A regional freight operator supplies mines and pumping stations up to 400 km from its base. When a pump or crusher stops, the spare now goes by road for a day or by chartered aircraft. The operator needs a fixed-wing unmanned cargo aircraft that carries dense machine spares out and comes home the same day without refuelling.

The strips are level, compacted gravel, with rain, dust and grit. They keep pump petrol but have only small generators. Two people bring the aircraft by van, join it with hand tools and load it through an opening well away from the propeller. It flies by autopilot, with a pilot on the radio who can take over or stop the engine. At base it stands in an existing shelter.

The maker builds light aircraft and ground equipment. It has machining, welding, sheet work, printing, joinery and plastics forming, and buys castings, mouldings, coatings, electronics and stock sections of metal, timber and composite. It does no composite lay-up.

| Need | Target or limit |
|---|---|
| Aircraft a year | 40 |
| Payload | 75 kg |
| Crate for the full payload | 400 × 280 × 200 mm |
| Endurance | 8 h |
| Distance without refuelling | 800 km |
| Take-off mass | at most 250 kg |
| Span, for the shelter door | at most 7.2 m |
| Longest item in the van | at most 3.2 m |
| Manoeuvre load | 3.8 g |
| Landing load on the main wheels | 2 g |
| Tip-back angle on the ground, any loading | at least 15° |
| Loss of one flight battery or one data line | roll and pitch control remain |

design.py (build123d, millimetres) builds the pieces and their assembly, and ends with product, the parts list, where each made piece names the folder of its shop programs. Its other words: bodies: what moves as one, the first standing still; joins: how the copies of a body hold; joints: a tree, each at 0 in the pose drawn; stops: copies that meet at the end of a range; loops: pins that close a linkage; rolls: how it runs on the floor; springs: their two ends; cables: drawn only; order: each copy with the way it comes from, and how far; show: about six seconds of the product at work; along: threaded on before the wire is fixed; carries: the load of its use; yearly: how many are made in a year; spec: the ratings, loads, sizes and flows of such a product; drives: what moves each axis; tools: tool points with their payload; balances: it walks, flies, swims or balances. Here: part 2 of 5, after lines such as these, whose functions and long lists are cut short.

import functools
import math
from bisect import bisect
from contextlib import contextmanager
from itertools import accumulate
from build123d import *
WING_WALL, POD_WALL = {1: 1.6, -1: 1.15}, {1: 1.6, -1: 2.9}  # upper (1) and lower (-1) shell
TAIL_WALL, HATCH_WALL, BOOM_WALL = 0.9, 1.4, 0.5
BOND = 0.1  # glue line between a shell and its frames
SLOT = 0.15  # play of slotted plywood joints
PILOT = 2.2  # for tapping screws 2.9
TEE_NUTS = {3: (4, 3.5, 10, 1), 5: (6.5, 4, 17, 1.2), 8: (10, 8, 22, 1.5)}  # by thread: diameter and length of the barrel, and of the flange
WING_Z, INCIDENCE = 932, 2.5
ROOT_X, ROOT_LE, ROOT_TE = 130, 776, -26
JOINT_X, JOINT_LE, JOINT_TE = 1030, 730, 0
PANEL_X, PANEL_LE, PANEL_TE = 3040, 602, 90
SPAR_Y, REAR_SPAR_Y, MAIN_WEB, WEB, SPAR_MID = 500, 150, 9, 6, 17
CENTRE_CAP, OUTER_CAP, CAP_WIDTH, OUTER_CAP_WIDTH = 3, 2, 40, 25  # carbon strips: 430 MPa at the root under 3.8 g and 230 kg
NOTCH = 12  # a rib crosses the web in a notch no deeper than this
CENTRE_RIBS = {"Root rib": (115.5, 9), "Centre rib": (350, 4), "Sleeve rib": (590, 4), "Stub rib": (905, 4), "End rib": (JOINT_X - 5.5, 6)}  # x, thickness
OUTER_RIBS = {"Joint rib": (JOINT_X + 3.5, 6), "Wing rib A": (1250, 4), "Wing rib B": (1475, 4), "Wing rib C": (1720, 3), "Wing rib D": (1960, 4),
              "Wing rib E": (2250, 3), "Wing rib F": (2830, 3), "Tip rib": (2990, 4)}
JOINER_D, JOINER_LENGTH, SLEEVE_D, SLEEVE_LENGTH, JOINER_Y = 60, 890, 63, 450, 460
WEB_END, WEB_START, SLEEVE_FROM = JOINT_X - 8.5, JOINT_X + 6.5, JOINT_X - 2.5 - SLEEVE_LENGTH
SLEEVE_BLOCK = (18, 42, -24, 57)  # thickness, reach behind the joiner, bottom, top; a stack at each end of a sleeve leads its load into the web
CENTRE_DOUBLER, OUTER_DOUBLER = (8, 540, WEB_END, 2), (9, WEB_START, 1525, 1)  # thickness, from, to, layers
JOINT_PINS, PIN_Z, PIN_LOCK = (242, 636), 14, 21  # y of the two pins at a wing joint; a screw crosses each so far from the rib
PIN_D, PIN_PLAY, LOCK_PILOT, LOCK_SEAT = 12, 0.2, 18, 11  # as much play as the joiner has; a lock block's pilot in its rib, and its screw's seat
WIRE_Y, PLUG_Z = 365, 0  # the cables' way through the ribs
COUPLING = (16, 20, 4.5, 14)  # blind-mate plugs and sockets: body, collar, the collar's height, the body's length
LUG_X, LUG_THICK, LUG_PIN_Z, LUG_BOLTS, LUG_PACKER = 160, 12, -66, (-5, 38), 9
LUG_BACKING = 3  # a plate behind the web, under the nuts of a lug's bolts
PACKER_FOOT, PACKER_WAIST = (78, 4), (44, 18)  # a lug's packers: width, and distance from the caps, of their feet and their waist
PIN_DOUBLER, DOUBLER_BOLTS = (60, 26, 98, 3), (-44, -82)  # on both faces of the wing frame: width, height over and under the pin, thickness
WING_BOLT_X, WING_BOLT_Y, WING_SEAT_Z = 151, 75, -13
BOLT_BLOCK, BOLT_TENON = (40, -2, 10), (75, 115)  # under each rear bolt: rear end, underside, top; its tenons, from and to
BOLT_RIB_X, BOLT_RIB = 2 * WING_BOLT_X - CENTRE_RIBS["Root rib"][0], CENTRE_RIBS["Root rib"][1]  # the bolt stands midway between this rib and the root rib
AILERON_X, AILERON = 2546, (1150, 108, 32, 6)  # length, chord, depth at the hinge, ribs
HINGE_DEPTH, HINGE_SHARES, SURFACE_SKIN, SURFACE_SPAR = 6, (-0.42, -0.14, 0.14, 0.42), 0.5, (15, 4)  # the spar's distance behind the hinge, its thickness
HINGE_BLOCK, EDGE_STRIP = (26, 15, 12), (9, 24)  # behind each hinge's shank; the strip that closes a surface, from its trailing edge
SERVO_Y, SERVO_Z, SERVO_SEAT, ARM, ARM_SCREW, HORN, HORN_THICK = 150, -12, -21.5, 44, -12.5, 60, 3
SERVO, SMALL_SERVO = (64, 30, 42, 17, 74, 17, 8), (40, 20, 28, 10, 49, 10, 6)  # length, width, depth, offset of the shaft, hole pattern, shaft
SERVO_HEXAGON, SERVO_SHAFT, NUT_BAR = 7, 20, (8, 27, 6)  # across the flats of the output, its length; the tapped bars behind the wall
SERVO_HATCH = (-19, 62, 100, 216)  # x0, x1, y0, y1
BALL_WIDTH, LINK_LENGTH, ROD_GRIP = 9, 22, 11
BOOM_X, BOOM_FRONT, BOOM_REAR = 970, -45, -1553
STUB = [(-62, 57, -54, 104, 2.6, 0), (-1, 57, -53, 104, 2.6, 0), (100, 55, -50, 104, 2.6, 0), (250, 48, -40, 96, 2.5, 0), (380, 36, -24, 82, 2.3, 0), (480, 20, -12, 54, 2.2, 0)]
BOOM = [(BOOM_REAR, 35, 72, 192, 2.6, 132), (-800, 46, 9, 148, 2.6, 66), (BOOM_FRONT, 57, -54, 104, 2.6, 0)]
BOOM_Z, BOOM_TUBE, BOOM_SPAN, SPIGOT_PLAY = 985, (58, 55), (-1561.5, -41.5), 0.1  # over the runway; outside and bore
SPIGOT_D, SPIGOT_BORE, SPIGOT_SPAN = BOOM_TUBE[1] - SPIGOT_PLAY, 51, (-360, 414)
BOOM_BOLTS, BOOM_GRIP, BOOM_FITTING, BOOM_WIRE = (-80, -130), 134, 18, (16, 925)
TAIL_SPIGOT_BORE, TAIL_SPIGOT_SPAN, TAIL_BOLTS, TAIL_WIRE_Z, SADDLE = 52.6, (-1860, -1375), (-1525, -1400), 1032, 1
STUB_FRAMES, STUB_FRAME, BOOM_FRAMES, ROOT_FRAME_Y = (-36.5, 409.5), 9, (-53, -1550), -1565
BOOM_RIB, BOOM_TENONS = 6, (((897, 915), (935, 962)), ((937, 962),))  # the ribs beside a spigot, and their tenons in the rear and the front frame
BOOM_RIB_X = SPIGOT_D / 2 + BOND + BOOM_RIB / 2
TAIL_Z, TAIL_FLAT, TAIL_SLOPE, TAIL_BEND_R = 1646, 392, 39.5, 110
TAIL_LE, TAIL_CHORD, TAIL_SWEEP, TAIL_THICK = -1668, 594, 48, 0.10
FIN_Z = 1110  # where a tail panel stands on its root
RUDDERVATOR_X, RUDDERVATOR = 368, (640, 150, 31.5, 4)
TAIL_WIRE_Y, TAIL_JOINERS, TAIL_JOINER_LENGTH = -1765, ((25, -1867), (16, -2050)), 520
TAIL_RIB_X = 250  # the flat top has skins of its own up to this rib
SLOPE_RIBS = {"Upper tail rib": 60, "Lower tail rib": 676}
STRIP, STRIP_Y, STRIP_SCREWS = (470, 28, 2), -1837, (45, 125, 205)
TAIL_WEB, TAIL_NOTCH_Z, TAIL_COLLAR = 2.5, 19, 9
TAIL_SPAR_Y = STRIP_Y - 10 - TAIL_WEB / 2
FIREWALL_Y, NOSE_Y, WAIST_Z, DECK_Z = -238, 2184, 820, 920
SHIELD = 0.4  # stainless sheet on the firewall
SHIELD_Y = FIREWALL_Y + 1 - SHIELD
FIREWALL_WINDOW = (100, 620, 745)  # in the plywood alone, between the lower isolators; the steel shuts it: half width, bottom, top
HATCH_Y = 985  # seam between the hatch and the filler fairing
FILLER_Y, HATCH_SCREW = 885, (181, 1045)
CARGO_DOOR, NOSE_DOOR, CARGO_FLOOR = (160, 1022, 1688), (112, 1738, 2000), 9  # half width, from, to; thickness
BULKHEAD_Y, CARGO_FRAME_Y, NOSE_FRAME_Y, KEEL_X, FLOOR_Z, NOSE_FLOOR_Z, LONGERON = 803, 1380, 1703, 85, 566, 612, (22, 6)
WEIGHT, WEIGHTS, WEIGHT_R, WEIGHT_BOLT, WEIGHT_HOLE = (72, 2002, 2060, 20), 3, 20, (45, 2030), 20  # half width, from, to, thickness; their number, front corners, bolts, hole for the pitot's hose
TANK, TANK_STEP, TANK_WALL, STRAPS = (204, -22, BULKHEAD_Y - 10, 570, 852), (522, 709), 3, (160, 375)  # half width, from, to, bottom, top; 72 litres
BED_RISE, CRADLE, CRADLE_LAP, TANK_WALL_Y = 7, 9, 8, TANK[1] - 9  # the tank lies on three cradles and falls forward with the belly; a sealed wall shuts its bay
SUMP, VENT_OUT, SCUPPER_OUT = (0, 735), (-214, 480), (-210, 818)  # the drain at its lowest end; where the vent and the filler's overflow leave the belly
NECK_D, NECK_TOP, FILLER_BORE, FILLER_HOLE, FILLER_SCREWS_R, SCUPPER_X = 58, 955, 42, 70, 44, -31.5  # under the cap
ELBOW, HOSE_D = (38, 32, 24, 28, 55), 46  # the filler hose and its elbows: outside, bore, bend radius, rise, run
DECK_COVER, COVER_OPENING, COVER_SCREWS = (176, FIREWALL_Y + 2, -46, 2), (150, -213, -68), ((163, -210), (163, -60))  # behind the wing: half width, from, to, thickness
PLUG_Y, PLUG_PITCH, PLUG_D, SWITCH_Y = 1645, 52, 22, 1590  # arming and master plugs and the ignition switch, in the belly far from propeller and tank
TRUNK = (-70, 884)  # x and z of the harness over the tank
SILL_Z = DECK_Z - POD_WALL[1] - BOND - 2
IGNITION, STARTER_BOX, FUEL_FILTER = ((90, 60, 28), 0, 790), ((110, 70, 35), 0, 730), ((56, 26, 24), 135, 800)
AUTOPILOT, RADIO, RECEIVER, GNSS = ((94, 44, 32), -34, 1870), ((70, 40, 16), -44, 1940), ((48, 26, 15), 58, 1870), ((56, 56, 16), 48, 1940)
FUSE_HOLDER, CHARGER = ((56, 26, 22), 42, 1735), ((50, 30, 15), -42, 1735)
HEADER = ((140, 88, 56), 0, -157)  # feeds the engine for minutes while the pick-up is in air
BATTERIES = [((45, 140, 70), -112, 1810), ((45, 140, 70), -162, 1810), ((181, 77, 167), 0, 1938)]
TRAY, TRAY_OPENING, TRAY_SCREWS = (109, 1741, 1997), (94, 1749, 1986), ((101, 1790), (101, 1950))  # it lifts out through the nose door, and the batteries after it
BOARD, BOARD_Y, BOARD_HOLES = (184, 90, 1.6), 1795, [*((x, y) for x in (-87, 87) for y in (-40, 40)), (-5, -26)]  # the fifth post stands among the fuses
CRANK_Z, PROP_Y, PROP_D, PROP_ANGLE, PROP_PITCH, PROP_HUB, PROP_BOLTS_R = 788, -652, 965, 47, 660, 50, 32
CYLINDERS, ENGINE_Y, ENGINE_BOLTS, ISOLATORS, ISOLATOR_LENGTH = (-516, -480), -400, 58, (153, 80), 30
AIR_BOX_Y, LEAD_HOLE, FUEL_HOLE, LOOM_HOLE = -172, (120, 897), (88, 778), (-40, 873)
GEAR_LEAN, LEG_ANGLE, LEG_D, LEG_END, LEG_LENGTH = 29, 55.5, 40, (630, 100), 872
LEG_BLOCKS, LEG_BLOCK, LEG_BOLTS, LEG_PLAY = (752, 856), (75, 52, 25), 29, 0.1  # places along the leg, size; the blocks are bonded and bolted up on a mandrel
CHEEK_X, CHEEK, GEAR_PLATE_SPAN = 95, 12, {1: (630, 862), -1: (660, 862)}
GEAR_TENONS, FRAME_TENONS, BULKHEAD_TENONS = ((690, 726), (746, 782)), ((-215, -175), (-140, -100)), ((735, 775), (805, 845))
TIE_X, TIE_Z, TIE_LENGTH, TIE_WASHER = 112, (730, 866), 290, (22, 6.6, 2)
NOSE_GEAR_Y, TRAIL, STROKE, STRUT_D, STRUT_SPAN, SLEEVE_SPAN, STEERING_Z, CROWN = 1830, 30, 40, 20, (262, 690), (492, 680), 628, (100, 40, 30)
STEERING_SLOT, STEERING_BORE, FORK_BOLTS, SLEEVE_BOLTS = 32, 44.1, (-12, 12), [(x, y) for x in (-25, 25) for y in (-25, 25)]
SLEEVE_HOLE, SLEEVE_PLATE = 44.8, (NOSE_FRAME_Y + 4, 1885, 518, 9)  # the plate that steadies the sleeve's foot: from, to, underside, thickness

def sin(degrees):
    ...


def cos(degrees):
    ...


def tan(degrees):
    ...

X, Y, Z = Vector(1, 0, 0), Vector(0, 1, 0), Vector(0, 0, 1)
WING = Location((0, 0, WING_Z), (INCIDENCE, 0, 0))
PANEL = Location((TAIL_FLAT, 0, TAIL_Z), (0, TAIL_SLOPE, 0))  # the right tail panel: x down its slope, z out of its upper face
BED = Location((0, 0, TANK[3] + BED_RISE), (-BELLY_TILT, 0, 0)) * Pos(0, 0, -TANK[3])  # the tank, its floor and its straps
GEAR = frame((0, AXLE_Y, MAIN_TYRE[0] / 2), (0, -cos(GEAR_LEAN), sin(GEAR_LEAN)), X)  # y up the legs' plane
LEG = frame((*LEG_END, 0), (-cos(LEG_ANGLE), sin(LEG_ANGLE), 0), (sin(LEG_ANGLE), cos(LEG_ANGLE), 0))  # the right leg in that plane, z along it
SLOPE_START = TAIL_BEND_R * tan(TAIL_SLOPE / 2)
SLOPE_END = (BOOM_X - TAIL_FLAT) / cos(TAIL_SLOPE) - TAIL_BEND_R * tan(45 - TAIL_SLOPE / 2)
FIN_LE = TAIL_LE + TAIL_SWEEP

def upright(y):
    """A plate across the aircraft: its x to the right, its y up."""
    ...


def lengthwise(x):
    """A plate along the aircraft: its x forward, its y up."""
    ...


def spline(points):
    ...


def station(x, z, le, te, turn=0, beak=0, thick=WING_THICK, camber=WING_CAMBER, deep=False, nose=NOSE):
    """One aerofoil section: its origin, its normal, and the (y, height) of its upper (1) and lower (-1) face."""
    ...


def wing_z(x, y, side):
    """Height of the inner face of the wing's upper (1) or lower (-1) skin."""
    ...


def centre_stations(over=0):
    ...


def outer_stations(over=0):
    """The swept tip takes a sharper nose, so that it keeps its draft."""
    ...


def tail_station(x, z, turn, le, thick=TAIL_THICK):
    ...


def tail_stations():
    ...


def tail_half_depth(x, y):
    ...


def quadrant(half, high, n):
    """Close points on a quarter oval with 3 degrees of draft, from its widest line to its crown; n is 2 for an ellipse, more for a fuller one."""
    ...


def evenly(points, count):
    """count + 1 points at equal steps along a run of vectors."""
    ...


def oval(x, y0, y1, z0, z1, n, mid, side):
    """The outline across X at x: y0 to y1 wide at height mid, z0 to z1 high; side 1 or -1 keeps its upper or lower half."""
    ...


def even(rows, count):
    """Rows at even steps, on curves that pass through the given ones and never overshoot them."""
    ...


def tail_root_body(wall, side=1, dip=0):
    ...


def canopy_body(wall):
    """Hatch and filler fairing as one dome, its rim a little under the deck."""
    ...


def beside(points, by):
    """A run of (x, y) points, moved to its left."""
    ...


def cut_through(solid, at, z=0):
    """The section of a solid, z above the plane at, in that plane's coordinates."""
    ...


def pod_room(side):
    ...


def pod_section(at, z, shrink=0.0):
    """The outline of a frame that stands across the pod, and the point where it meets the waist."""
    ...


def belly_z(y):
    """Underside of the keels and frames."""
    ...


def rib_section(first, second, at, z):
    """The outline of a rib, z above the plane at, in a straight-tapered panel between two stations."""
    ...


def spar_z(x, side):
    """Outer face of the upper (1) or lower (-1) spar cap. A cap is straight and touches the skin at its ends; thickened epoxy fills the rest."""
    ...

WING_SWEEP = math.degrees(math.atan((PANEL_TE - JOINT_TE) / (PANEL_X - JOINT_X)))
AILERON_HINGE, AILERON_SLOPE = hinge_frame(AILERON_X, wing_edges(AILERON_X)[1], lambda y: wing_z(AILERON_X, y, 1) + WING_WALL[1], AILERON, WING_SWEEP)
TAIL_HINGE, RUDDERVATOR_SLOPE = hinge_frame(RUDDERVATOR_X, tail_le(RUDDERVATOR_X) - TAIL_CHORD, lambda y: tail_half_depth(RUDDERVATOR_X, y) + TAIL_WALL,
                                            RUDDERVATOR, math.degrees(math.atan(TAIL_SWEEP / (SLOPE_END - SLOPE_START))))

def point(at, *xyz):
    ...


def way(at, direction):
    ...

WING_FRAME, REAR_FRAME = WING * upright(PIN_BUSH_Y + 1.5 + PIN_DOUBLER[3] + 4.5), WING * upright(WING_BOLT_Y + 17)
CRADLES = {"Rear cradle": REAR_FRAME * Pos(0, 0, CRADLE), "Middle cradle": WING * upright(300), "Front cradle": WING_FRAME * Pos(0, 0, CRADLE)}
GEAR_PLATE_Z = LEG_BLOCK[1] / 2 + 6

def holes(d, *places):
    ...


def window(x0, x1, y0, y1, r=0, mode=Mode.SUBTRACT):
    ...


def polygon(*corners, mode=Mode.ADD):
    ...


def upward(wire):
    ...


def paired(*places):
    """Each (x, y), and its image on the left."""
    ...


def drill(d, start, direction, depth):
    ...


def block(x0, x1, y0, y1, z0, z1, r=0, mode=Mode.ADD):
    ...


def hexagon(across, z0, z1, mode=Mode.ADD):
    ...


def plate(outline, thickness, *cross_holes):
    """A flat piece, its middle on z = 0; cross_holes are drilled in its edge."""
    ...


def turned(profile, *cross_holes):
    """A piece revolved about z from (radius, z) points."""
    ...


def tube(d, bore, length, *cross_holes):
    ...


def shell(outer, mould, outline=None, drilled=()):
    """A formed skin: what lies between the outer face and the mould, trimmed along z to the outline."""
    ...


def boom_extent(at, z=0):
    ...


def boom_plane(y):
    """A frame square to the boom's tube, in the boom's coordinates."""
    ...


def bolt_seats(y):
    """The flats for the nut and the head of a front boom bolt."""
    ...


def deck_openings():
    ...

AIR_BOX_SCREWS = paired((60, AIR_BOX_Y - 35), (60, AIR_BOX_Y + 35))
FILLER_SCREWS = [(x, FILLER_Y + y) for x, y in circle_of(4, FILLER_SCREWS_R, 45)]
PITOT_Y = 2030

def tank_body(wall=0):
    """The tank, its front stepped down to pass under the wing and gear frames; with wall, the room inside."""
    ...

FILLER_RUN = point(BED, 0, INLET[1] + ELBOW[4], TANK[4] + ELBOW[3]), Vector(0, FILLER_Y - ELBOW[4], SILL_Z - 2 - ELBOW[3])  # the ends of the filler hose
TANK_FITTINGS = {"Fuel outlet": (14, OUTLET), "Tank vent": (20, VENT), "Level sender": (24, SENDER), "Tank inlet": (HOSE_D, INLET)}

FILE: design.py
TANK_PORTS = [(d, (*at, TANK[4] + 1), -Z, 10) for d, at in TANK_FITTINGS.values()] + [(14, (*SUMP, TANK[3] - 1), Z, 10)]


def make_tank():
    return shell(tank_body(), tank_body(TANK_WALL), drilled=TANK_PORTS)


# ---------------------------------------------------------------- pod structure
def keel_top(y):
    return FLOOR_Z if TANK[1] - 5 < y < NOSE_FRAME_Y + 3 else NOSE_FLOOR_Z - 9


def lap_z(y):
    """Where a frame's slot meets the keel's."""
    return (belly_z(y) + keel_top(y)) / 2


def frame_blank(at, thickness, tight=1, shrink=0.0, keels=True):
    """The pod's section, notched for the longerons and slotted for the keels."""
    section, waist = pod_section(at, tight * thickness / 2, shrink)
    add(section)
    rise, half = tight * thickness * way(at, Z).Z / way(at, Y).Z, (LONGERON[1] + SLOT) / 2 / way(at, Y).Z
    for k in (1, -1):
        window(k * (waist.X - LONGERON[0] - 0.22), k * 400, waist.Y + min(rise, 0) - half, waist.Y + max(rise, 0) + half)
        if keels:
            window(k * KEEL_X - 2 - SLOT / 2, k * KEEL_X + 2 + SLOT / 2, -2000, (lap_z(at.position.Y) - at.position.Z) / way(at, Y).Z)


def unit_holes(size, x, y):
    return [(x + k * (size[0] / 2 + 5), y) for k in (1, -1)]


GROMMETS = {"Lead grommet": (14, [*paired(LEAD_HOLE), FUEL_HOLE]), "Loom grommet": (28, [LOOM_HOLE])}
FIREWALL_HOLES = [(9, paired(*((ISOLATORS[0], CRANK_Z + k * ISOLATORS[1]) for k in (1, -1)))), *GROMMETS.values()]


def make_firewall():
    with BuildSketch() as outline:
        add(pod_section(upright(FIREWALL_Y + 1), 0)[0])
        for d, places in FIREWALL_HOLES:
            holes(d, *places)
        holes(PILOT, *(p for unit in (IGNITION, FUEL_FILTER) for p in unit_holes(*unit)))
        window(-FIREWALL_WINDOW[0], *FIREWALL_WINDOW, 30)
    return plate(outline, 12)


def make_heat_shield():
    with BuildSketch() as outline:
        add(pod_section(upright(SHIELD_Y), 0)[0])
        for d, places in FIREWALL_HOLES:
            holes(d, *places)
        holes(3.4, *unit_holes(*FUEL_FILTER))
    return plate(outline, SHIELD)


WALL_GROMMETS = {"Lead grommet": (14, [(12, TRUNK[1])]), "Loom grommet": (28, [TRUNK, (60, TRUNK[1])])}


def make_tank_wall():
    """Keeps petrol and its vapour from the ignition unit."""
    with BuildSketch() as outline:
        frame_blank(upright(TANK_WALL_Y), 4)
        for d, places in WALL_GROMMETS.values():
            holes(d, *places)
    return plate(outline, 4)


def cradle_levels(at):
    """In a cradle's plane: its seat under the tank's floor, and where its slots meet the keels'."""
    floor = (at * Pos(0, 0, -CRADLE / 2)).inverse() * BED * Pos(0, 0, FLOOR_Z)
    normal = way(floor, Z)
    seat = floor.position.dot(normal) / normal.Y
    return seat, seat - (point(BED, 0, 0, FLOOR_Z).Z - belly_z(0)) + CRADLE_LAP


def make_cradle(name):
    """Bears the tank's floor, and rises on both sides to the longerons."""
    at = CRADLES[name]
    seat, lap = cradle_levels(at)
    with BuildSketch() as outline:
        add(pod_section(at, CRADLE / 2, 0.1)[0])
        window(-400, 400, WAIST_Z - LONGERON[1] - at.position.Z, 200)
        window(-TANK[0] - 3, TANK[0] + 3, seat, 200, 46)
        for k in (1, -1):
            window(k * (KEEL_X - 2 - SLOT / 2), k * (KEEL_X + 8), -2000, lap)  # wider than the keel, to drain the bay
    return plate(outline, CRADLE)


def mortises(tenons):
    for k in (1, -1):
        for y0, y1 in tenons:
            window(k * CHEEK_X - (CHEEK + SLOT) / 2, k * CHEEK_X + (CHEEK + SLOT) / 2, y0 - SLOT / 2, y1 + SLOT / 2)


def make_rear_frame(at=REAR_FRAME, thickness=9):
    """An arch over the tank; its facing has the same shape."""
    with BuildSketch() as outline:
        frame_blank(at, thickness, shrink=0.5, keels=False)
        window(-TANK[0] - 3, TANK[0] + 3, -600, TANK[4] + 9 - REAR_FRAME.position.Z, 45)
        window(-300, 300, -600, -250)
        holes(6.6, *paired(*((WING_BOLT_X + x, WING_SEAT_Z + z) for x, z in NUT_BLOCK_SCREWS)))
        holes(30, (TRUNK[0], TRUNK[1] - WING_Z), (60, TRUNK[1] - WING_Z))
        holes(20, (12, TRUNK[1] - REAR_FRAME.position.Z))
    return plate(outline, thickness)


def make_wing_frame():
    level = WING_FRAME.position.Z
    with BuildSketch() as outline:
        frame_blank(WING_FRAME, 9, shrink=0.5, keels=False)
        window(-TANK[0] - 3, TANK[0] + 3, -600, TANK_STEP[1] - 5 - level, 15)
        window(-300, 300, -600, -335)
        holes(18, *paired((LUG_X, LUG_PIN_Z)))
        holes(6.6, *paired(*((LUG_X, LUG_PIN_Z + z) for z in DOUBLER_BOLTS)))
        holes(8, *paired(*((TIE_X, (z - level) / cos(INCIDENCE)) for z in TIE_Z)))
        holes(30, (TRUNK[0], TRUNK[1] - level))
        window(36, 82, 864 - level, 900 - level, 12)
        holes(HOSE_D + 4, (0, FILLER_RUN[0].Z + 2 - level))
        holes(TEE_NUTS[3][0], *unit_holes(*HEADER))
        mortises(FRAME_TENONS)
        window(-50, 50, -200, -120, 30)
        for k in (1, -1):
            window(k * 138, k * 205, -228, -180, 20)
    return plate(outline, 9)


def make_pin_doubler():
    """Takes the pull of a wing pin deep into the frame."""
    width, above, below, thickness = PIN_DOUBLER
    with BuildSketch() as outline:
        polygon((width / 2, above), (-width / 2, above), (-width / 2, -above), (-15, -below), (15, -below), (width / 2, -above))
        fillet(outline.vertices(), 10)
        holes(18, (0, 0))
        holes(6.6, *((0, z) for z in DOUBLER_BOLTS))
    return plate(outline, thickness)


def leg_bolts(offsets, blocks=LEG_BLOCKS):
    return [tuple(point(LEG, x, 0, s))[:2] for s in blocks for x in offsets]


def make_gear_plate(side):
    """side 1 is the rear plate, -1 the front one."""
    at = GEAR * Pos(0, 0, side * GEAR_PLATE_Z)
    with BuildSketch() as outline:
        frame_blank(at, 12, keels=False)
        window(-400, 400, *GEAR_PLATE_SPAN[side], mode=Mode.INTERSECT)
        window(-80, 80, 788, 950, 20)
        window(-65, 65, 700, 745, 20)
        holes(9, *paired(*leg_bolts((LEG_BOLTS, -LEG_BOLTS))))
        holes(6.6, *paired(*leg_bolts((0,), LEG_BLOCKS[1:])))
        mortises(GEAR_TENONS)
        for x, y in paired(*((TIE_X, (z - at.position.Z) / cos(GEAR_LEAN)) for z in TIE_Z)):
            window(x - 4.5, x + 4.5, y - 7.5, y + 7.5)
    return plate(outline, 12)


def tenoned(at, face, ends, tenons, depth):
    """The (y, z) corners of a cheek's edge on the face of the plate at, from one end to the other; its tenons go depth along the plate's z."""
    steps = [(s, face + depth * k) for y0, y1 in tenons for s, k in ((y0, 0), (y0, 1), (y1, 1), (y1, 0))]
    return [tuple(point(at, 0, s, z))[1:] for s, z in ((ends[0], face), *steps, (ends[1], face))]


def make_gear_cheek():
    with BuildSketch() as outline:
        polygon(*tenoned(WING_FRAME, -4.5, (-240, -65), FRAME_TENONS, 9), *tenoned(GEAR, GEAR_PLATE_Z + 6, (635, 820), GEAR_TENONS, -12)[::-1])
        holes(50, (605, 805))
    return plate(outline, CHEEK)


def make_front_gear_cheek():
    with BuildSketch() as outline:
        polygon(*tenoned(GEAR, -GEAR_PLATE_Z - 6, (665, 855), GEAR_TENONS, 12), *tenoned(upright(BULKHEAD_Y), 3, (708, 875), BULKHEAD_TENONS, -6)[::-1])
    return plate(outline, CHEEK)


GEAR_WEB = (662, 840)


def make_gear_web():
    """Between the gear plates, in line with the cheeks; a brake lead passes through."""
    with BuildSketch() as outline:
        window(-LEG_BLOCK[1] / 2, LEG_BLOCK[1] / 2, *GEAR_WEB, mode=Mode.ADD)
        holes(14, (0, 715))
    return plate(outline, CHEEK)


def make_bulkhead():
    """Shuts the tank's bay; hose and cables are sealed in their holes."""
    with BuildSketch() as outline:
        frame_blank(upright(BULKHEAD_Y), 6)
        holes(HOSE_D + 1, (0, FILLER_RUN[1].Z))
        holes(18, (TRUNK[0], TRUNK[1] + 2), (60, TRUNK[1] + 2))
        holes(6.6, *paired(*((TIE_X, z) for z in TIE_Z)))
        mortises(BULKHEAD_TENONS)
    return plate(outline, 6)


def make_cargo_frame():
    with BuildSketch() as outline:
        frame_blank(upright(CARGO_FRAME_Y), 6, shrink=0.1)
        window(-226, 226, FLOOR_Z, 1000, 24)
        window(-400, 400, 900, 1000)
        holes(16, *paired((244, 850)))
    return plate(outline, 6)


def make_nose_frame():
    with BuildSketch() as outline:
        frame_blank(upright(NOSE_FRAME_Y), 6, tight=-1, shrink=0.3)
        window(-400, 400, SILL_Z - 2, 1000)
        window(-65, 65, 622, 672, 15)
        for k in (1, -1):
            window(k * 85, k * 200, 635, 795, 40)
        holes(TEE_NUTS[3][0], *unit_holes(*STARTER_BOX))
        window(-205, 205, 840, 885, 20)
    return plate(outline, 6)


def make_keel():
    ends = (FIREWALL_Y + 13, TANK[1] - 5, NOSE_FRAME_Y + 3, 1960)
    bed = lambda y, z=FLOOR_Z: tuple(point(BED, 0, y, z))[1:]
    with BuildSketch() as outline:
        add(cut_through(pod_room(-1), lengthwise(KEEL_X + 2)))
        window(ends[0], ends[-1], 0, NOSE_FLOOR_Z - 9, mode=Mode.INTERSECT)
        window(ends[1], ends[2], FLOOR_Z + 20, 900)
        window(BULKHEAD_Y, ends[2], FLOOR_Z, 900)
        polygon(bed(ends[1]), bed(BULKHEAD_Y), (BULKHEAD_Y, 900), (ends[1], 900), mode=Mode.SUBTRACT)
        for y, thickness in ((TANK_WALL_Y, 4), (BULKHEAD_Y, 6), (CARGO_FRAME_Y, 6), (NOSE_FRAME_Y, 6)):
            window(y - (thickness + SLOT) / 2, y + (thickness + SLOT) / 2, lap_z(y), 900)
        for at in CRADLES.values():
            lap, half = cradle_levels(at)[1] - 0.2, (CRADLE + SLOT) / 2
            polygon(*(tuple(point(at, 0, y, z))[1:] for y, z in ((lap, half), (lap, -half), (0, -half), (0, half))), mode=Mode.SUBTRACT)
        for y in STRAPS:
            polygon(bed(y - 22, FLOOR_Z - 3), bed(y + 22, FLOOR_Z - 3), bed(y + 22, 600), bed(y - 22, 600), mode=Mode.SUBTRACT)
        for y in (900, 1000, 1100, 1200, 1290, 1470, 1550, 1630):
            holes(round(FLOOR_Z - belly_z(y) - 28), (y, lap_z(y)))
    return plate(outline, 4)


def make_longeron():
    section = cut_through(pod_room(-1), Pos(0, 0, WAIST_Z - LONGERON[1] / 2))
    with BuildSketch() as outline:
        add(section)
        window(100, 400, FIREWALL_Y + 13, 2040, mode=Mode.INTERSECT)
        add(section.moved(Pos(-LONGERON[0], 0)), mode=Mode.SUBTRACT)
    return plate(outline, LONGERON[1])


def make_tank_floor():
    with BuildSketch() as outline:
        window(-150, 150, TANK[1], BULKHEAD_Y - 4, 6, Mode.ADD)
        for y in (40, 240, 460, 625, 730):
            window(-60, 60, y - 45, y + 45, 30)
    return plate(outline, 4)


def make_cargo_floor():
    with BuildSketch() as outline:
        window(-200, 200, BULKHEAD_Y + 3, NOSE_FRAME_Y - 3, 6, Mode.ADD)
        with Locations(*paired(*((170, y) for y in (880, 1090, 1280, 1470, 1630)))):
            SlotOverall(50, 10, 90, mode=Mode.SUBTRACT)  # for the cargo straps
        window(-72, 72, SWITCH_Y - 25, PLUG_Y + 35, 20)  # for a hand at the sockets in the belly
        for k in (1, -1):
            window(k * (TIE_X - 14), k * (TIE_X + 14), BULKHEAD_Y - 10, BULKHEAD_Y + 30, 8)  # passes the tie rods' nuts
    return plate(outline, CARGO_FLOOR)


def servo_pocket(size, at, hole=4.5):
    length, width, _, offset, hole_x, hole_y, _ = size
    with Locations(at):
        window(offset - length / 2 - 0.3, offset + length / 2 + 0.3, -width / 2 - 0.3, width / 2 + 0.3)
        holes(hole, *((offset + i * hole_x / 2, j * hole_y / 2) for i in (1, -1) for j in (1, -1)))


NOSE_SERVO_TURN = -90


def make_nose_floor():
    with BuildSketch() as outline:
        add(cut_through(pod_room(-1), Pos(0, 0, NOSE_FLOOR_Z - 9)))
        window(-400, 400, NOSE_FRAME_Y + 3, NOSE_Y, mode=Mode.INTERSECT)
        holes(SLEEVE_HOLE, (0, NOSE_GEAR_Y))
        holes(6.6, *((x, NOSE_GEAR_Y + y) for x, y in SLEEVE_BOLTS))
        holes(12, (0, PITOT_Y))
        holes(TEE_NUTS[8][0], *paired(WEIGHT_BOLT))
        holes(TEE_NUTS[3][0], *unit_holes(*FUSE_HOLDER), *unit_holes(*CHARGER))
        servo_pocket(SERVO, Location((SERVO_Y, NOSE_GEAR_Y + SERVO_Z), NOSE_SERVO_TURN))
        for (_, length, _), x, y in BATTERIES:
            for k in (1, -1):
                window(x - 12, x + 12, y + k * length / 2, y + k * (length / 2 + 10))
    return plate(outline, 9)


def make_trim_weight():
    """Of austenitic steel, which leaves the compass above it alone."""
    half, y0, y1, thickness = WEIGHT
    with BuildSketch() as outline:
        window(-half, half, y0, y1, mode=Mode.ADD)
        fillet(outline.vertices().group_by(Axis.Y)[-1], WEIGHT_R)
        fillet(outline.vertices().group_by(Axis.Y)[0], 4)
        holes(WEIGHT_HOLE, (0, PITOT_Y))
        holes(9, *paired(WEIGHT_BOLT))
    return plate(outline, thickness)


def make_sleeve_plate():
    y0, y1, _, thickness = SLEEVE_PLATE
    return make_pad(2 * (KEEL_X - 2 - BOND), y1 - y0, thickness, (SLEEVE_HOLE, 0, NOSE_GEAR_Y - (y0 + y1) / 2))


def make_tray_frame():
    half, y0, y1 = TRAY_OPENING
    with BuildSketch() as outline:
        add(cut_through(pod_room(1), Pos(0, 0, WAIST_Z + 26)))
        window(-400, 400, NOSE_FRAME_Y + 4, 2030, mode=Mode.INTERSECT)
        window(-half, half, y0, y1, 8)
        holes(TEE_NUTS[3][0], *paired(*TRAY_SCREWS))
        for k in (1, -1):
            window(k * 120, k * 180, 1860, 1950, 22)
            window(k * 120, k * 215, 1722, 1835, 18)
    return plate(outline, 4)


def make_avionics_tray():
    half, y0, y1 = TRAY
    with BuildSketch() as outline:
        window(-half, half, y0, y1, 28, Mode.ADD)
        holes(3.4, *paired(*TRAY_SCREWS), *((x, BOARD_Y + y) for x, y in BOARD_HOLES))
        holes(TEE_NUTS[3][0], *(p for unit in (AUTOPILOT, RADIO, RECEIVER, GNSS) for p in unit_holes(*unit)))
    return plate(outline, 4)

def make_sill():
    with BuildSketch() as outline:
        add(cut_through(pod_room(1), Pos(0, 0, SILL_Z + 1.95)))
        window(-400, 400, BULKHEAD_Y + 3, 2060, mode=Mode.INTERSECT)
        add(deck_openings(), mode=Mode.SUBTRACT)
        holes(TEE_NUTS[5][0], *paired(HATCH_SCREW))
        holes(FILLER_HOLE, (0, FILLER_Y))
        holes(3.4, *FILLER_SCREWS)
        for k in (1, -1):
            window(k * 70, k * 170, BULKHEAD_Y + 30, CARGO_DOOR[1] - 30, 30)
    return plate(outline, 4)


def make_deck_doubler():
    """Under the edge of the deck cover's opening."""
    (half, _, front, _), (inner, y0, y1) = DECK_COVER, COVER_OPENING
    with BuildSketch() as outline:
        window(-half, half, FIREWALL_Y + 13, front, mode=Mode.ADD)
        window(-inner, inner, y0, y1, 20)
        holes(TEE_NUTS[3][0], *paired(*COVER_SCREWS))
    return plate(outline, 6)


def make_deck_cover():
    half, y0, y1, thickness = DECK_COVER
    with BuildSketch() as outline:
        window(-half, half, y0, y1, mode=Mode.ADD)
        fillet(outline.vertices().group_by(Axis.Y)[-1], 20)
        holes(3.4, *paired(*COVER_SCREWS), *AIR_BOX_SCREWS)
    return plate(outline, thickness)


def make_filler_ring():
    with BuildSketch() as outline:
        Circle(FILLER_SCREWS_R + 10)
        holes(FILLER_HOLE, (0, 0))
        holes(TEE_NUTS[3][0], *((x, y - FILLER_Y) for x, y in FILLER_SCREWS))
    return plate(outline, 6)


def make_hatch_frame():
    with BuildSketch() as outline:
        add(cut_through(canopy_body(HATCH_WALL + BOND), Pos(0, 0, DECK_Z + 6)))
        window(-400, 400, HATCH_Y + 6, NOSE_Y, mode=Mode.INTERSECT)
        window(-165, 165, HATCH_Y + 35, NOSE_DOOR[1] - 8, 40)
        window(-120, 120, NOSE_DOOR[1] + 42, NOSE_DOOR[2] - 40, 40)
        holes(120, (0, NOSE_DOOR[2] + 45))
        holes(5.5, *paired(HATCH_SCREW))
    return plate(outline, 6)


def make_pad(width, length, thickness, *bolts):
    with BuildSketch() as outline:
        RectangleRounded(width, length, 4)
        for d, *at in bolts:
            holes(d, tuple(at))
    return plate(outline, thickness)


def make_tongue_spacer():
    return make_pad(80, 30, 6)


def make_hatch_tongue():
    """Hooks under the sill."""
    return make_pad(80, 48, 4)


LUG_HOLES = [(0, z - SPAR_MID) for z in LUG_BOLTS]


def make_lug_packer():
    """Reaches from cap to cap and is bonded to both, so that they take the twist of the lug's overhang."""
    bottom, top = (web_edge(LUG_X, side) - side * BOND - SPAR_MID for side in (-1, 1))
    steps = ((PACKER_FOOT[0], 0), PACKER_FOOT, PACKER_WAIST)
    edge = [(width / 2, bottom + depth) for width, depth in steps] + [(width / 2, top - depth) for width, depth in steps[::-1]]
    with BuildSketch() as outline:
        polygon(*edge, *((-x, z) for x, z in edge[::-1]))
        holes(9, *LUG_HOLES)
    return plate(outline, LUG_PACKER)


def make_lug_backing_plate():
    """Spreads the pull of the lug's bolts over the web."""
    return make_pad(50, 70, LUG_BACKING, *((9, *at) for at in LUG_HOLES))


def make_sleeve_block():
    thickness, reach, z0, z1 = SLEEVE_BLOCK
    with BuildSketch() as outline:
        window(JOINER_Y - reach, SPAR_Y - MAIN_WEB / 2, z0, z1, mode=Mode.ADD)
        fillet(outline.vertices().group_by(Axis.X)[0], 30)
        holes(SLEEVE_D + 0.2, (JOINER_Y, SPAR_MID))
    return plate(outline, thickness)


def rib_face(name, side):
    x, thickness = {**CENTRE_RIBS, **OUTER_RIBS}[name]
    return x + side * thickness / 2


def make_bolt_block():
    """Holds a rear bolt's bush, and is tenoned into the rib on each side."""
    (rear, z0, z1), half = BOLT_BLOCK, BOLT_RIB_X - BOLT_RIB / 2 - WING_BOLT_X
    with BuildSketch() as outline:
        window(-half, half, rear, REAR_SPAR_Y - WEB / 2, mode=Mode.ADD)
        window(-half - BOLT_RIB, half + BOLT_RIB, *BOLT_TENON, mode=Mode.ADD)
        holes(20.3, (0, WING_BOLT_Y))
    return plate(outline, z1 - z0)


NUT_BLOCK_SCREWS = paired((18, -29))


def make_nut_block():
    """Takes a rear wing bolt; its top is the wing's seat."""
    with BuildPart() as piece:
        block(-28, 28, -12.5, 12.5, -40, 0)
        drill(10, (0, 0, 0), -Z, 40)
        for x, z in NUT_BLOCK_SCREWS:
            drill(6, (x, 12.5, z), -Y, 25)
    return piece.part


# ---------------------------------------------------------------- wing structure
def rib_x(at, y):
    """Where a rib's plane crosses y."""
    return at.position.X + (y - at.position.Y) * way(at, X).X / way(at, X).Y


def on_rib(at, y, z):
    return (y - at.position.Y) / way(at, X).Y, z - at.position.Z


def spar_cap(x):
    """Width and thickness of the caps at x."""
    return (CAP_WIDTH, CENTRE_CAP) if abs(x) < JOINT_X else (OUTER_CAP_WIDTH, OUTER_CAP)


def web_edge(x, side):
    return spar_z(x, side) - side * spar_cap(x)[1]


def hinge_y(hinge, x):
    return hinge.position.Y + (x - hinge.position.X) * tan(hinge.orientation.Z)


def spar_slots(at, thickness):
    """Notches for both caps, and the slot that straddles the web and its doubler."""
    x, skew = rib_x(at, SPAR_Y), abs(way(at, X).X) * thickness
    y, floor = on_rib(at, SPAR_Y, web_edge(x, 1) - NOTCH)
    doubler = sum(t * layers for t, x0, x1, layers in (CENTRE_DOUBLER, OUTER_DOUBLER) if x0 < x < x1)
    for side in (1, -1):
        half = spar_cap(x)[0] / 2 + SLOT + skew
        window(y - half, y + half, on_rib(at, SPAR_Y, web_edge(x + thickness / 2 + 1, side) - side * 0.05)[1], side * 200)
    window(y - (MAIN_WEB + SLOT + skew) / 2, y + (MAIN_WEB + SLOT + skew) / 2 + doubler, -200, floor)


def lighten(at, places, largest=30):
    for y in places:
        top, bottom = (wing_z(rib_x(at, y), y, side) for side in (1, -1))
        holes(2 * round(min((top - bottom) / 2 - 10, largest)), on_rib(at, y, (top + bottom) / 2))


def bolt_mortise():
    (y0, y1), (_, z0, z1) = BOLT_TENON, BOLT_BLOCK
    window(y0 - SLOT / 2, y1 + SLOT / 2, z0 - SLOT / 2, z1 + SLOT / 2)


def make_centre_rib(name):
    x, thickness = CENTRE_RIBS[name]
    at, ends = lengthwise(x), ((0, ROOT_LE, ROOT_TE), (ROOT_X, ROOT_LE, ROOT_TE), (JOINT_X, JOINT_LE, JOINT_TE))[x > ROOT_X:]
    with BuildSketch() as outline:
        add(rib_section(*(station(a, 0, le, te, deep=True) for a, le, te in ends[:2]), at, thickness / 2))
        if name == "End rib":
            holes(10, *((y, PIN_Z) for y in JOINT_PINS))
            holes(COUPLING[0] + 0.2, (WIRE_Y, PLUG_Z))
            lighten(at, (560,), 26)
        else:
            spar_slots(at, thickness)
            lighten(at, (215, 285, 575, 655) + (WIRE_Y,) * (name != "Root rib") + (435,) * (x < SLEEVE_FROM))
        if name == "Root rib":
            holes(12.1, (WIRE_Y, SPAR_MID))
            bolt_mortise()
        if name != "End rib":
            window(REAR_SPAR_Y - (WEB + SLOT) / 2, REAR_SPAR_Y + (WEB + SLOT) / 2, -200, 10)
        if x > SLEEVE_FROM:
            holes(SLEEVE_D + 0.2, (JOINER_Y, SPAR_MID))
    return plate(outline, thickness)


def make_bolt_rib():
    """A short rib behind the rear spar: it leads the bolt block's outer end into that spar and both skins."""
    with BuildSketch() as outline:
        add(rib_section(*centre_stations()[0][-2:], lengthwise(BOLT_RIB_X), BOLT_RIB / 2))
        window(REAR_SPAR_Y - WEB / 2, 900, -200, 200)
        bolt_mortise()
    return plate(outline, BOLT_RIB)


def make_outer_rib(name):
    at, thickness = (AILERON_HINGE * lengthwise(SERVO_SEAT - 3), 6) if name == "Wing servo rib" else (lengthwise(OUTER_RIBS[name][0]), OUTER_RIBS[name][1])
    x = at.position.X
    with BuildSketch() as outline:
        add(rib_section(*outer_stations()[0][:2], at, thickness / 2))
        if name == "Joint rib":
            holes(LOCK_PILOT, *((y, PIN_Z) for y in JOINT_PINS))
            holes(COUPLING[1] + 2, (WIRE_Y, PLUG_Z))
            lighten(at, (560,), 26)
        else:
            spar_slots(at, thickness)
            window(-900, 5 + WEB if name == "Wing servo rib" else hinge_y(AILERON_HINGE, x + thickness / 2) + 5.02 + WEB, -200, 200)
        if name == "Wing servo rib":
            servo_pocket(SERVO, Location((SERVO_Y, SERVO_Z)))
            lighten(at, (260, 435, 560), 20)
        elif name != "Joint rib":
            lighten(at, (290, WIRE_Y) + (220,) * (x < 2000) + (435,) * (x > 1500) + (565,) * (x < 2500) + (635,) * (x < 1500), 28)
        if x < JOINT_X + SLEEVE_LENGTH:
            holes(SLEEVE_D + 0.2, (JOINER_Y, SPAR_MID))
    return plate(outline, thickness)


def slot_from_top(x, width, floor):
    window(x - (width + SLOT) / 2, x + (width + SLOT) / 2, floor, floor + 100)


def web_outline(x0, x1, ribs):
    """Between the caps, notched for the ribs that cross it."""
    polygon(*((x, web_edge(x, side)) for x, side in ((x0, -1), (x1, -1), (x1, 1), (x0, 1))))
    for x, thickness in ribs:
        if x0 < x < x1:
            slot_from_top(x, thickness, web_edge(x, 1) - NOTCH)


def make_centre_web():
    with BuildSketch() as outline:
        web_outline(-WEB_END, WEB_END, paired(*CENTRE_RIBS.values()))
        holes(9, *paired(*((LUG_X, z) for z in LUG_BOLTS)))
    return plate(outline, MAIN_WEB)


def make_web_doubler(doubler):
    with BuildSketch() as outline:
        web_outline(*doubler[1:3], (*CENTRE_RIBS.values(), *OUTER_RIBS.values()))
    return plate(outline, doubler[0])


def make_outer_web():
    servo_rib = rib_x(AILERON_HINGE * lengthwise(SERVO_SEAT - 3), SPAR_Y), 6.5
    with BuildSketch() as outline:
        web_outline(WEB_START, PANEL_X, (*OUTER_RIBS.values(), servo_rib))
        holes(34, *((x, SPAR_MID - 1) for x in (1600, 1840, 2070, 2150, 2340, 2420, 2620, 2720, 2910)))
    return plate(outline, MAIN_WEB)


def make_spar_cap(x0, x1):
    """A length of pultruded carbon strip."""
    width, thickness = spar_cap(x1)
    with BuildSketch() as outline:
        window(0, x1 - x0, -width / 2, width / 2, mode=Mode.ADD)
    return plate(outline, thickness)


def make_centre_rear_spar():
    end = BOOM_X - BOOM_RIB_X - BOOM_RIB / 2
    run = (-end, -ROOT_X, ROOT_X, end)
    with BuildSketch() as outline:
        polygon(*((x, wing_z(x, REAR_SPAR_Y - WEB / 2, side) - side * BOND) for side in (1, -1) for x in run[::side]))
        for x, thickness in paired(*list(CENTRE_RIBS.values())[:-1]):
            slot_from_top(x, thickness, 10)
    return plate(outline, WEB)


def hinge_spar(hinge, x0, x1, depth, surface):
    """The rear spar that carries a control surface's hinges; depth(x, y, side) is the skin's inner face."""
    run = [x0 + (x1 - x0) * k / 4 for k in range(5)]
    with BuildSketch() as outline:
        polygon(*((x, depth(*tuple(point(hinge, x, 5, 0))[:2], side) - side * BOND - hinge.position.Z) for side in (1, -1) for x in run[::side]))
        holes(5.1, *((share * surface[0], 0) for share in HINGE_SHARES))
    return plate(outline, WEB)


def make_outer_rear_spar():
    return hinge_spar(AILERON_HINGE, (WEB_START + 0.55 - AILERON_X) / cos(WING_SWEEP), PANEL_X + 4 - AILERON_X, wing_z, AILERON)


def wing_lug_outline():
    with BuildSketch() as outline:
        polygon((-22, 52), (-22, -30), (-18, LUG_PIN_Z), (18, LUG_PIN_Z), (22, -30), (22, 52))
        fillet(outline.vertices().group_by(Axis.Y)[-1], 6)
        with Locations((0, LUG_PIN_Z)):
            Circle(18)
    return outline


def make_wing_lug():
    return plate(wing_lug_outline(), LUG_THICK, *((d, (0, z, LUG_THICK / 2), -Z, LUG_THICK) for d, z in ((10, LUG_PIN_Z), *((9, z) for z in LUG_BOLTS))))


def lock_block_profile():
    """Its shoulder bears on the joint rib at z = 0, its pilot lies in it."""
    bore, pilot = PIN_D / 2, LOCK_PILOT / 2 - 0.05
    return [(bore, -5), (bore + 1, -6), (pilot - 0.5, -6), (pilot, -5.5), (pilot, 0), (12.5, 0), (12.5, 29.5), (12, 30), (bore, 30)]


LOCK_Z = PIN_LOCK - (WEB_START - JOINT_X + 2.5)


def make_lock_block():
    """Takes a locating pin; its screw passes right through the pin, into the far wall."""
    return turned(lock_block_profile(), (10, (0, LOCK_SEAT, LOCK_Z), Y, 3), (5.5, (0, 0, LOCK_Z), Y, 13), (5, (0, 0, LOCK_Z), -Y, 13))


def make_plug_pad():
    return make_pad(40, 32, 4, (COUPLING[0] + 0.2, 0, 0))


def stub_z(dx, y, side):
    """Inner face of the centre wing's upper (1) or lower (-1) skin, dx from a boom's middle, in the wing's frame."""
    rows = [STUB[0], *even(STUB[1:], 60)]
    k = bisect([row[0] for row in rows], y)
    _, half, low, high, n, _ = (a + (b - a) * (y - rows[k - 1][0]) / (rows[k][0] - rows[k - 1][0]) for a, b in zip(*rows[k - 1:k + 1]))
    arch = beside(quadrant(half, high if side > 0 else -low, n), WING_WALL[side])
    fairing = max((p.Y for p in arch if p.X >= abs(dx)), default=0)
    return side * max(fairing, side * wing_z(BOOM_X + dx, max(y, JOINT_TE), side))


def under_stub(dx, y, side, gap):
    """The height over the runway that lies gap inside that face, at y over the runway."""
    z = 0
    for _ in range(3):
        z = stub_z(dx, (y + z * sin(INCIDENCE)) / cos(INCIDENCE), side)
    return WING_Z + y * tan(INCIDENCE) + z / cos(INCIDENCE) - side * gap


def boom_mortises(tenons):
    for k in (1, -1):
        for z0, z1 in tenons:
            window(k * (BOOM_RIB_X - (BOOM_RIB + SLOT) / 2), k * (BOOM_RIB_X + BOOM_RIB / 2 + 0.4), z0 - SLOT / 2, z1 + SLOT / 2)  # as narrow as the laser cuts in a frame


def make_boom_rib():
    """One is bonded along each side of a spigot and to both skins, and ties the stub's frames to the rear spar."""
    y0, y1 = STUB_FRAMES[0] + STUB_FRAME / 2, STUB_FRAMES[1] - STUB_FRAME / 2
    run, outside = [y0 + (y1 - y0) * k / 36 for k in range(37)], BOOM_RIB_X + BOOM_RIB / 2
    top, bottom = ([Vector(y, side * min(side * under_stub(k * outside, y, side, BOND) for k in (1, -1))) for y in run] for side in (1, -1))
    with BuildSketch() as outline:
        polygon(*bottom, *top[::-1])
        for y, depth, tenons in zip((y0, y1), (-STUB_FRAME, STUB_FRAME), BOOM_TENONS):
            for z0, z1 in tenons:
                window(y, y + depth, z0, z1, mode=Mode.ADD)
        holes(16, tuple(point(WING, 0, WIRE_Y, PLUG_Z))[1:])
        holes(36, (15, 928), (75, 930))
    return plate(outline, BOOM_RIB)


def make_stub_front_frame():
    x0, x1, y = rib_face("Stub rib", 1) - BOOM_X, WEB_END - BOOM_X, STUB_FRAMES[1]
    run = (x0, -40, *range(-24, 25, 3), 40, x1)
    edge = lambda x, side: side * min(side * under_stub(x, y + k * STUB_FRAME / 2, side, BOND) for k in (1, -1))
    with BuildSketch() as outline:
        polygon(*((x, edge(x, side)) for side in (-1, 1) for x in run[::-side]))
        holes(SPIGOT_D + 0.2, (0, BOOM_Z))
        boom_mortises(BOOM_TENONS[1])
    return plate(outline, STUB_FRAME)


def make_stub_rear_frame():
    _, half, low, high, n, _ = STUB[1]
    with BuildSketch() as outline:
        arches = [evenly(beside(quadrant(half, top - 0.25, n), WING_WALL[side] + BOND), 10) for top, side in ((high, 1), (-low, -1))]
        arches = [[Vector(k * p.X, side * p.Y * bool(i)) for k, run in ((1, list(enumerate(arch))), (-1, list(enumerate(arch))[-2::-1])) for i, p in run] for side, arch in zip((1, -1), arches)]
        section = upward(Wire([spline(arches[0]), spline([arches[0][0], *arches[1][1:-1], arches[0][-1]])]))
        add(section.moved(Pos(0, WING_Z + STUB_FRAMES[0] * tan(INCIDENCE))))
        holes(SPIGOT_D + 0.2, (0, BOOM_Z))
        holes(COUPLING[0] + 0.2, BOOM_WIRE)
        boom_mortises(BOOM_TENONS[0])
    return plate(outline, STUB_FRAME)


# ---------------------------------------------------------------- booms, inside
def boom_section(at, thickness):
    """The outline that fits the boom at both faces of a frame."""
    boxes = [boom_extent(at, k * thickness / 2) for k in (1, -1)]
    half, z0, z1 = min(b.max.X for b in boxes), max(b.min.Y for b in boxes), min(b.max.Y for b in boxes)
    share = (at.position.Y - BOOM_FRONT) / (BOOM_REAR - BOOM_FRONT)
    mid = z0 + (z1 - z0) * (0.34 + 0.16 * share)
    return upward(lengthwise(0).inverse() * oval(0, -half + 0.1, half - 0.1, z0, z1, BOOM[0][4], mid, 0))


def boom_frame_outline(y, thickness, wire, flats=None):
    with BuildSketch() as outline:
        add(boom_section(boom_plane(y), thickness))
        if flats:
            window(-100, 100, *flats, mode=Mode.INTERSECT)
        holes(BOOM_TUBE[0] + 0.2, (0, BOOM_Z))
        holes(*wire)
    return outline


def front_fitting_holes(y):
    return [(9, (0, z, 0), Y * k, abs(z - BOOM_Z) - BOOM_TUBE[0] / 2 + 3) for z, k in zip(bolt_seats(y), (1, -1))]


def bolt_holes(start, *bolts):
    """Across a tube that begins at start: upright for the wing's bolts, level for the tail's."""
    half = BOOM_TUBE[0] / 2
    return [(8.2, (0, -half, y - start), Y, 2 * half) if y in BOOM_BOLTS else (6.2, (-half, 0, y - start), X, 2 * half) for y in bolts]


SPIGOT_HOLES, TAIL_SPIGOT_HOLES = bolt_holes(SPIGOT_SPAN[0], *BOOM_BOLTS), bolt_holes(TAIL_SPIGOT_SPAN[0], *TAIL_BOLTS)


def make_front_fitting(y):
    return plate(boom_frame_outline(y, BOOM_FITTING, (12, (BOOM_WIRE[0] + 4, BOOM_WIRE[1])), bolt_seats(y)), BOOM_FITTING, *front_fitting_holes(y))


def make_boom_frame(end):
    """In the boom's front (0) or rear (1) mouth; it holds a plug."""
    return plate(boom_frame_outline(BOOM_FRAMES[end], 6, (COUPLING[0] + 0.2, (BOOM_WIRE, (0, TAIL_WIRE_Z))[end])), 6)


def make_boom_tube():
    return tube(*BOOM_TUBE, BOOM_SPAN[1] - BOOM_SPAN[0], *bolt_holes(BOOM_SPAN[0], *BOOM_BOLTS, *TAIL_BOLTS))


def make_boom_spigot():
    return tube(SPIGOT_D, SPIGOT_BORE, SPIGOT_SPAN[1] - SPIGOT_SPAN[0], *SPIGOT_HOLES)


def make_tail_spigot():
    return tube(SPIGOT_D, TAIL_SPIGOT_BORE, TAIL_SPIGOT_SPAN[1] - TAIL_SPIGOT_SPAN[0], *TAIL_SPIGOT_HOLES)


# ---------------------------------------------------------------- tail structure
def tail_spar_depth(x):
    return min(tail_half_depth(x, TAIL_SPAR_Y + k * TAIL_WEB / 2) for k in (1, -1)) - BOND


def make_tail_spar():
    """One piece from the centre seam, down the panel and into the tail root."""
    def across(x0, turn, side):
        radius = TAIL_BEND_R + side * tail_spar_depth(x0)
        p = point(PANEL, x0 + radius * sin(turn), 0, radius * cos(turn) - TAIL_BEND_R)
        return Vector(p.X, p.Z)

    edges, ends = [], []
    for side in (1, -1):
        upper = [across(SLOPE_START, -TAIL_SLOPE * k / 2, side) for k in (2, 1, 0)]
        lower = [across(SLOPE_END, (90 - TAIL_SLOPE) * k / 2, side) for k in (0, 1, 2)]
        foot = [lower[2], Vector(lower[2].X, BOOM_Z + 40), *(Vector(BOOM_X + side * x, BOOM_Z + z) for x, z in ((31.5, 15), (31.5, -6), (24, -27), (10, -37)))]
        ends.append((Vector(8, upper[0].Y), foot[-1]))
        lines = [(ends[-1][0], upper[0]), (upper[2], lower[0]), *zip(foot, foot[1:])]
        edges += [Edge.make_three_point_arc(*upper), Edge.make_three_point_arc(*lower), *(Edge.make_line(*line) for line in lines)]
    with BuildSketch() as outline:
        add(upward(Wire([*edges, *(Edge.make_line(a, b) for a, b in zip(*ends))])))
        slot_from_top(TAIL_RIB_X, 4, TAIL_Z + TAIL_NOTCH_Z)
        window(BOOM_X + TAIL_NOTCH_Z, BOOM_X + 100, FIN_Z - 3 - SLOT / 2, FIN_Z + 3 + SLOT / 2)
        holes(SPIGOT_D + 0.2, (BOOM_X, BOOM_Z))
        holes(32, *((x, TAIL_Z) for x in (50, 100, 150, 200, 310)), (BOOM_X, 1060))
        with Locations(Location((TAIL_FLAT, TAIL_Z), -TAIL_SLOPE)):
            for x, thickness in (*((x, 3) for x in SLOPE_RIBS.values()), (rib_x(TAIL_HINGE * lengthwise(SERVO_SEAT - 3), TAIL_SPAR_Y), 6.6)):
                slot_from_top(x, thickness, TAIL_NOTCH_Z)
            holes(34, *((x, 0) for x in (115, 165, 215, 265, 385, 435, 485, 535, 585, 635)))
    return plate(outline, TAIL_WEB)


def make_tail_rear_spar():
    return hinge_spar(TAIL_HINGE, -RUDDERVATOR[0] / 2 - 3, RUDDERVATOR[0] / 2 + 3, lambda x, y, side: side * tail_half_depth(x, y), RUDDERVATOR)


def straight_tail_rib(le):
    return rib_section(*(tail_station(x, 0, 0, le) for x in (0, 10)), lengthwise(5), 0)


def make_flat_tail_rib(thickness, slotted):
    with BuildSketch() as outline:
        add(straight_tail_rib(TAIL_LE))
        for d, y in TAIL_JOINERS:
            holes(d + 0.3, (y, 0))
        holes(32, (-1725, 0), (-1780, 0), (-1925, 0), (-1985, 0))
        if slotted:
            window(TAIL_SPAR_Y - (TAIL_WEB + SLOT) / 2, TAIL_SPAR_Y + (TAIL_WEB + SLOT) / 2, -100, TAIL_NOTCH_Z)
    return plate(outline, thickness)


def make_fin_rib():
    with BuildSketch() as outline:
        add(straight_tail_rib(FIN_LE))
        holes(32, (-1690, 0), (TAIL_WIRE_Y, 0), (-1905, 0), (-1965, 0))
        window(TAIL_SPAR_Y - (TAIL_WEB + SLOT) / 2, TAIL_SPAR_Y + (TAIL_WEB + SLOT) / 2, -100, TAIL_NOTCH_Z)
    return plate(outline, 6)


def make_slope_rib(name):
    servo = name == "Tail servo rib"
    at, thickness = (TAIL_HINGE * lengthwise(SERVO_SEAT - 3), 6) if servo else (lengthwise(SLOPE_RIBS[name]), 3)
    y, mid = on_rib(at, TAIL_SPAR_Y, TAIL_NOTCH_Z)
    with BuildSketch() as outline:
        add(rib_section(*tail_stations()[0][6:8], at, -thickness / 2 * (not servo)))
        window(-9000, 5 + WEB if servo else hinge_y(TAIL_HINGE, at.position.X + thickness / 2) + 5.04 + WEB, -100, 100)
        window(y - (TAIL_WEB + SLOT) / 2 - 0.25 * servo, y + (TAIL_WEB + SLOT) / 2 + 0.25 * servo, -100, mid)
        holes(32, *(on_rib(at, y, 0) for y in (-1715, TAIL_WIRE_Y, -1812) + (-1900, -1960) * (not servo)))
        holes(20, on_rib(at, -2020, 0))
        if servo:
            servo_pocket(SERVO, Location((SERVO_Y, SERVO_Z)))
    return plate(outline, thickness)


def tail_root_ring(y, z):
    """The tail root's section round the spigot, z aft of the plane at y."""
    add(cut_through(lengthwise(0) * tail_root_body(TAIL_WALL + BOND + 0.1, 1, 2.1), upright(y), z))
    window(-9, 0, 0, 2000)
    mirror(about=Plane.YZ)
    holes(SPIGOT_D + 0.2, (0, BOOM_Z))


def make_tail_root_frame():
    with BuildSketch() as outline:
        tail_root_ring(ROOT_FRAME_Y, -3)
        holes(COUPLING[0] + 0.2, (0, TAIL_WIRE_Z))
    return plate(outline, 6)


COLLAR_Y = TAIL_SPAR_Y - (TAIL_WEB + TAIL_COLLAR) / 2


def make_tail_collar():
    """Gives the spigot a wide seat at the spar's foot."""
    with BuildSketch() as outline:
        tail_root_ring(COLLAR_Y, TAIL_COLLAR / 2)
    return plate(outline, TAIL_COLLAR)


def make_tail_joiner(k):
    d = TAIL_JOINERS[k][0]
    return tube(d, d - 3 + k, TAIL_JOINER_LENGTH)


def make_tail_strip():
    with BuildSketch() as outline:
        RectangleRounded(*STRIP[:2], 2)
        holes(4.5, *paired(*((x, 0) for x in STRIP_SCREWS)))
    return plate(outline, STRIP[2])


def make_strip_block():
    with BuildPart() as piece:
        block(STRIP_SCREWS[0] - 30, STRIP_SCREWS[-1] + 30, -10, 10, -8, 0)
        for x in STRIP_SCREWS:
            drill(4, (x, 0, 0), -Z, 8)
    return piece.part


# ---------------------------------------------------------------- control surfaces and their linkage
# A surface's frame: x along the hinge, its upper skin square to z.
UNDER_SKIN = HINGE_DEPTH - SURFACE_SKIN


def wedge(surface):
    return math.degrees(math.atan((surface[2] - 2 * SURFACE_SKIN) / surface[1]))


def surface_floor(surface, y):
    """The inner face of the lower skin."""
    return UNDER_SKIN - (surface[1] + y) * tan(wedge(surface))


def horn_foot(surface):
    return -surface[1] / 2 + 4


def make_surface_upper_skin(surface, fin):
    with BuildSketch() as outline:
        window(-surface[0] / 2, surface[0] / 2, -surface[1], -1.75, 1, Mode.ADD)
        if fin:
            window(-HORN_THICK / 2 - 0.1, HORN_THICK / 2 + 0.1, horn_foot(surface) - 0.2, -sum(SURFACE_SPAR) + 0.2)
    return plate(outline, SURFACE_SKIN)


def make_surface_lower_skin(surface):
    length, slot = ((surface[1] + y) / cos(wedge(surface)) for y in (-SURFACE_SPAR[0], horn_foot(surface)))
    with BuildSketch() as outline:
        window(-surface[0] / 2, surface[0] / 2, 0, length, 1, Mode.ADD)
        window(-HORN_THICK / 2 - 0.1, HORN_THICK / 2 + 0.1, slot - 0.5, length + 1)
    return plate(outline, SURFACE_SKIN)


def strip_section(surface, front, rear):
    """(y, z) corners of a strip that fills the surface from skin to skin."""
    return [(front, UNDER_SKIN), (rear, UNDER_SKIN), (rear, surface_floor(surface, rear)), (front, surface_floor(surface, front))]


def spar_section(surface):
    return strip_section(surface, -SURFACE_SPAR[0], -sum(SURFACE_SPAR))


def edge_section(surface):
    return strip_section(surface, EDGE_STRIP[1] - surface[1], EDGE_STRIP[0] - surface[1])


def hinge_holes(surface):
    return [(5.1, (share * surface[0], -SURFACE_SPAR[0], 0), -Y, SURFACE_SPAR[1]) for share in HINGE_SHARES]


def bevelled_strip(section, length, *cross_holes):
    with BuildPart() as piece:
        with BuildSketch(Plane.YZ):
            polygon(*section)
        extrude(amount=length / 2, both=True)
        for hole in cross_holes:
            drill(*hole)
    return piece.part


def make_surface_spar(surface):
    return bevelled_strip(spar_section(surface), surface[0], *hinge_holes(surface))


def make_edge_strip(surface):
    """With the spar it closes the skins to a torque box."""
    return bevelled_strip(edge_section(surface), surface[0])


def make_hinge_block():
    width, high, thickness = HINGE_BLOCK
    with BuildSketch() as outline:
        window(-width / 2, width / 2, UNDER_SKIN - BOND - high, UNDER_SKIN - BOND, mode=Mode.ADD)
        holes(5.1, (0, 0))
    return plate(outline, thickness)


def make_surface_rib(surface):
    with BuildSketch() as outline:
        polygon(*strip_section(surface, -sum(SURFACE_SPAR), EDGE_STRIP[1] - surface[1]))
    return plate(outline, 3)


def make_horn(surface, slope, fin):
    """Bonded between the skins; on the tail it comes up through the upper one."""
    front, rear, eye = -sum(SURFACE_SPAR), horn_foot(surface), Vector(-HORN * sin(slope), -HORN * cos(slope))
    top = [(front, UNDER_SKIN + 11), (front - 14, UNDER_SKIN + 13), (rear, UNDER_SKIN + 3)] if fin else [(front, UNDER_SKIN), (rear, UNDER_SKIN)]
    with BuildSketch() as outline:
        polygon(*top, (rear, surface_floor(surface, rear) - 2), eye + Vector(-4.9, -4.9), eye + Vector(6.9, 1), (front, surface_floor(surface, front) - 2))
        with Locations(eye):
            Circle(7)
        holes(4.1, eye)
    return plate(outline, HORN_THICK)


def servo_arm_outline():
    with BuildSketch() as outline:
        polygon((-17, -6), (ARM, -6), (ARM, 6), (-17, 6))
        Circle(9)
        with Locations((ARM, 0)):
            Circle(6)
        fillet([v for v in outline.vertices() if abs(v.X) < 9], 3.5)
    return outline


def make_servo_arm():
    """Its slit hub is drawn shut on the hexagon of the servo's shaft."""
    with BuildPart() as piece:
        add(plate(servo_arm_outline(), 6))
        hexagon(SERVO_HEXAGON, -3, 3, Mode.SUBTRACT)
        drill(4, (ARM, 0, 3), -Z, 6)
        block(-18, 0, -0.75, 0.75, -3, 3, mode=Mode.SUBTRACT)
        drill(3.4, (ARM_SCREW, 6, 0), -Y, 6)
        drill(3, (ARM_SCREW, 0, 0), -Y, 6)
    return piece.part


def make_nut_bar():
    width, length, thickness = NUT_BAR
    with BuildPart() as piece:
        block(-width / 2, width / 2, -length / 2, length / 2, -thickness, 0)
        for k in (1, -1):
            drill(4, (0, k * SERVO[5] / 2, 0), -Z, thickness)
    return piece.part


PUSHROD = math.hypot(SERVO_Y, HORN - ARM + SERVO_Z) - 2 * ROD_GRIP
HATCH_SCREWS = [(x, y) for x in (SERVO_HATCH[0] + 10, SERVO_HATCH[1] - 10) for y in (SERVO_HATCH[2] + 6, SERVO_HATCH[3] - 6)]
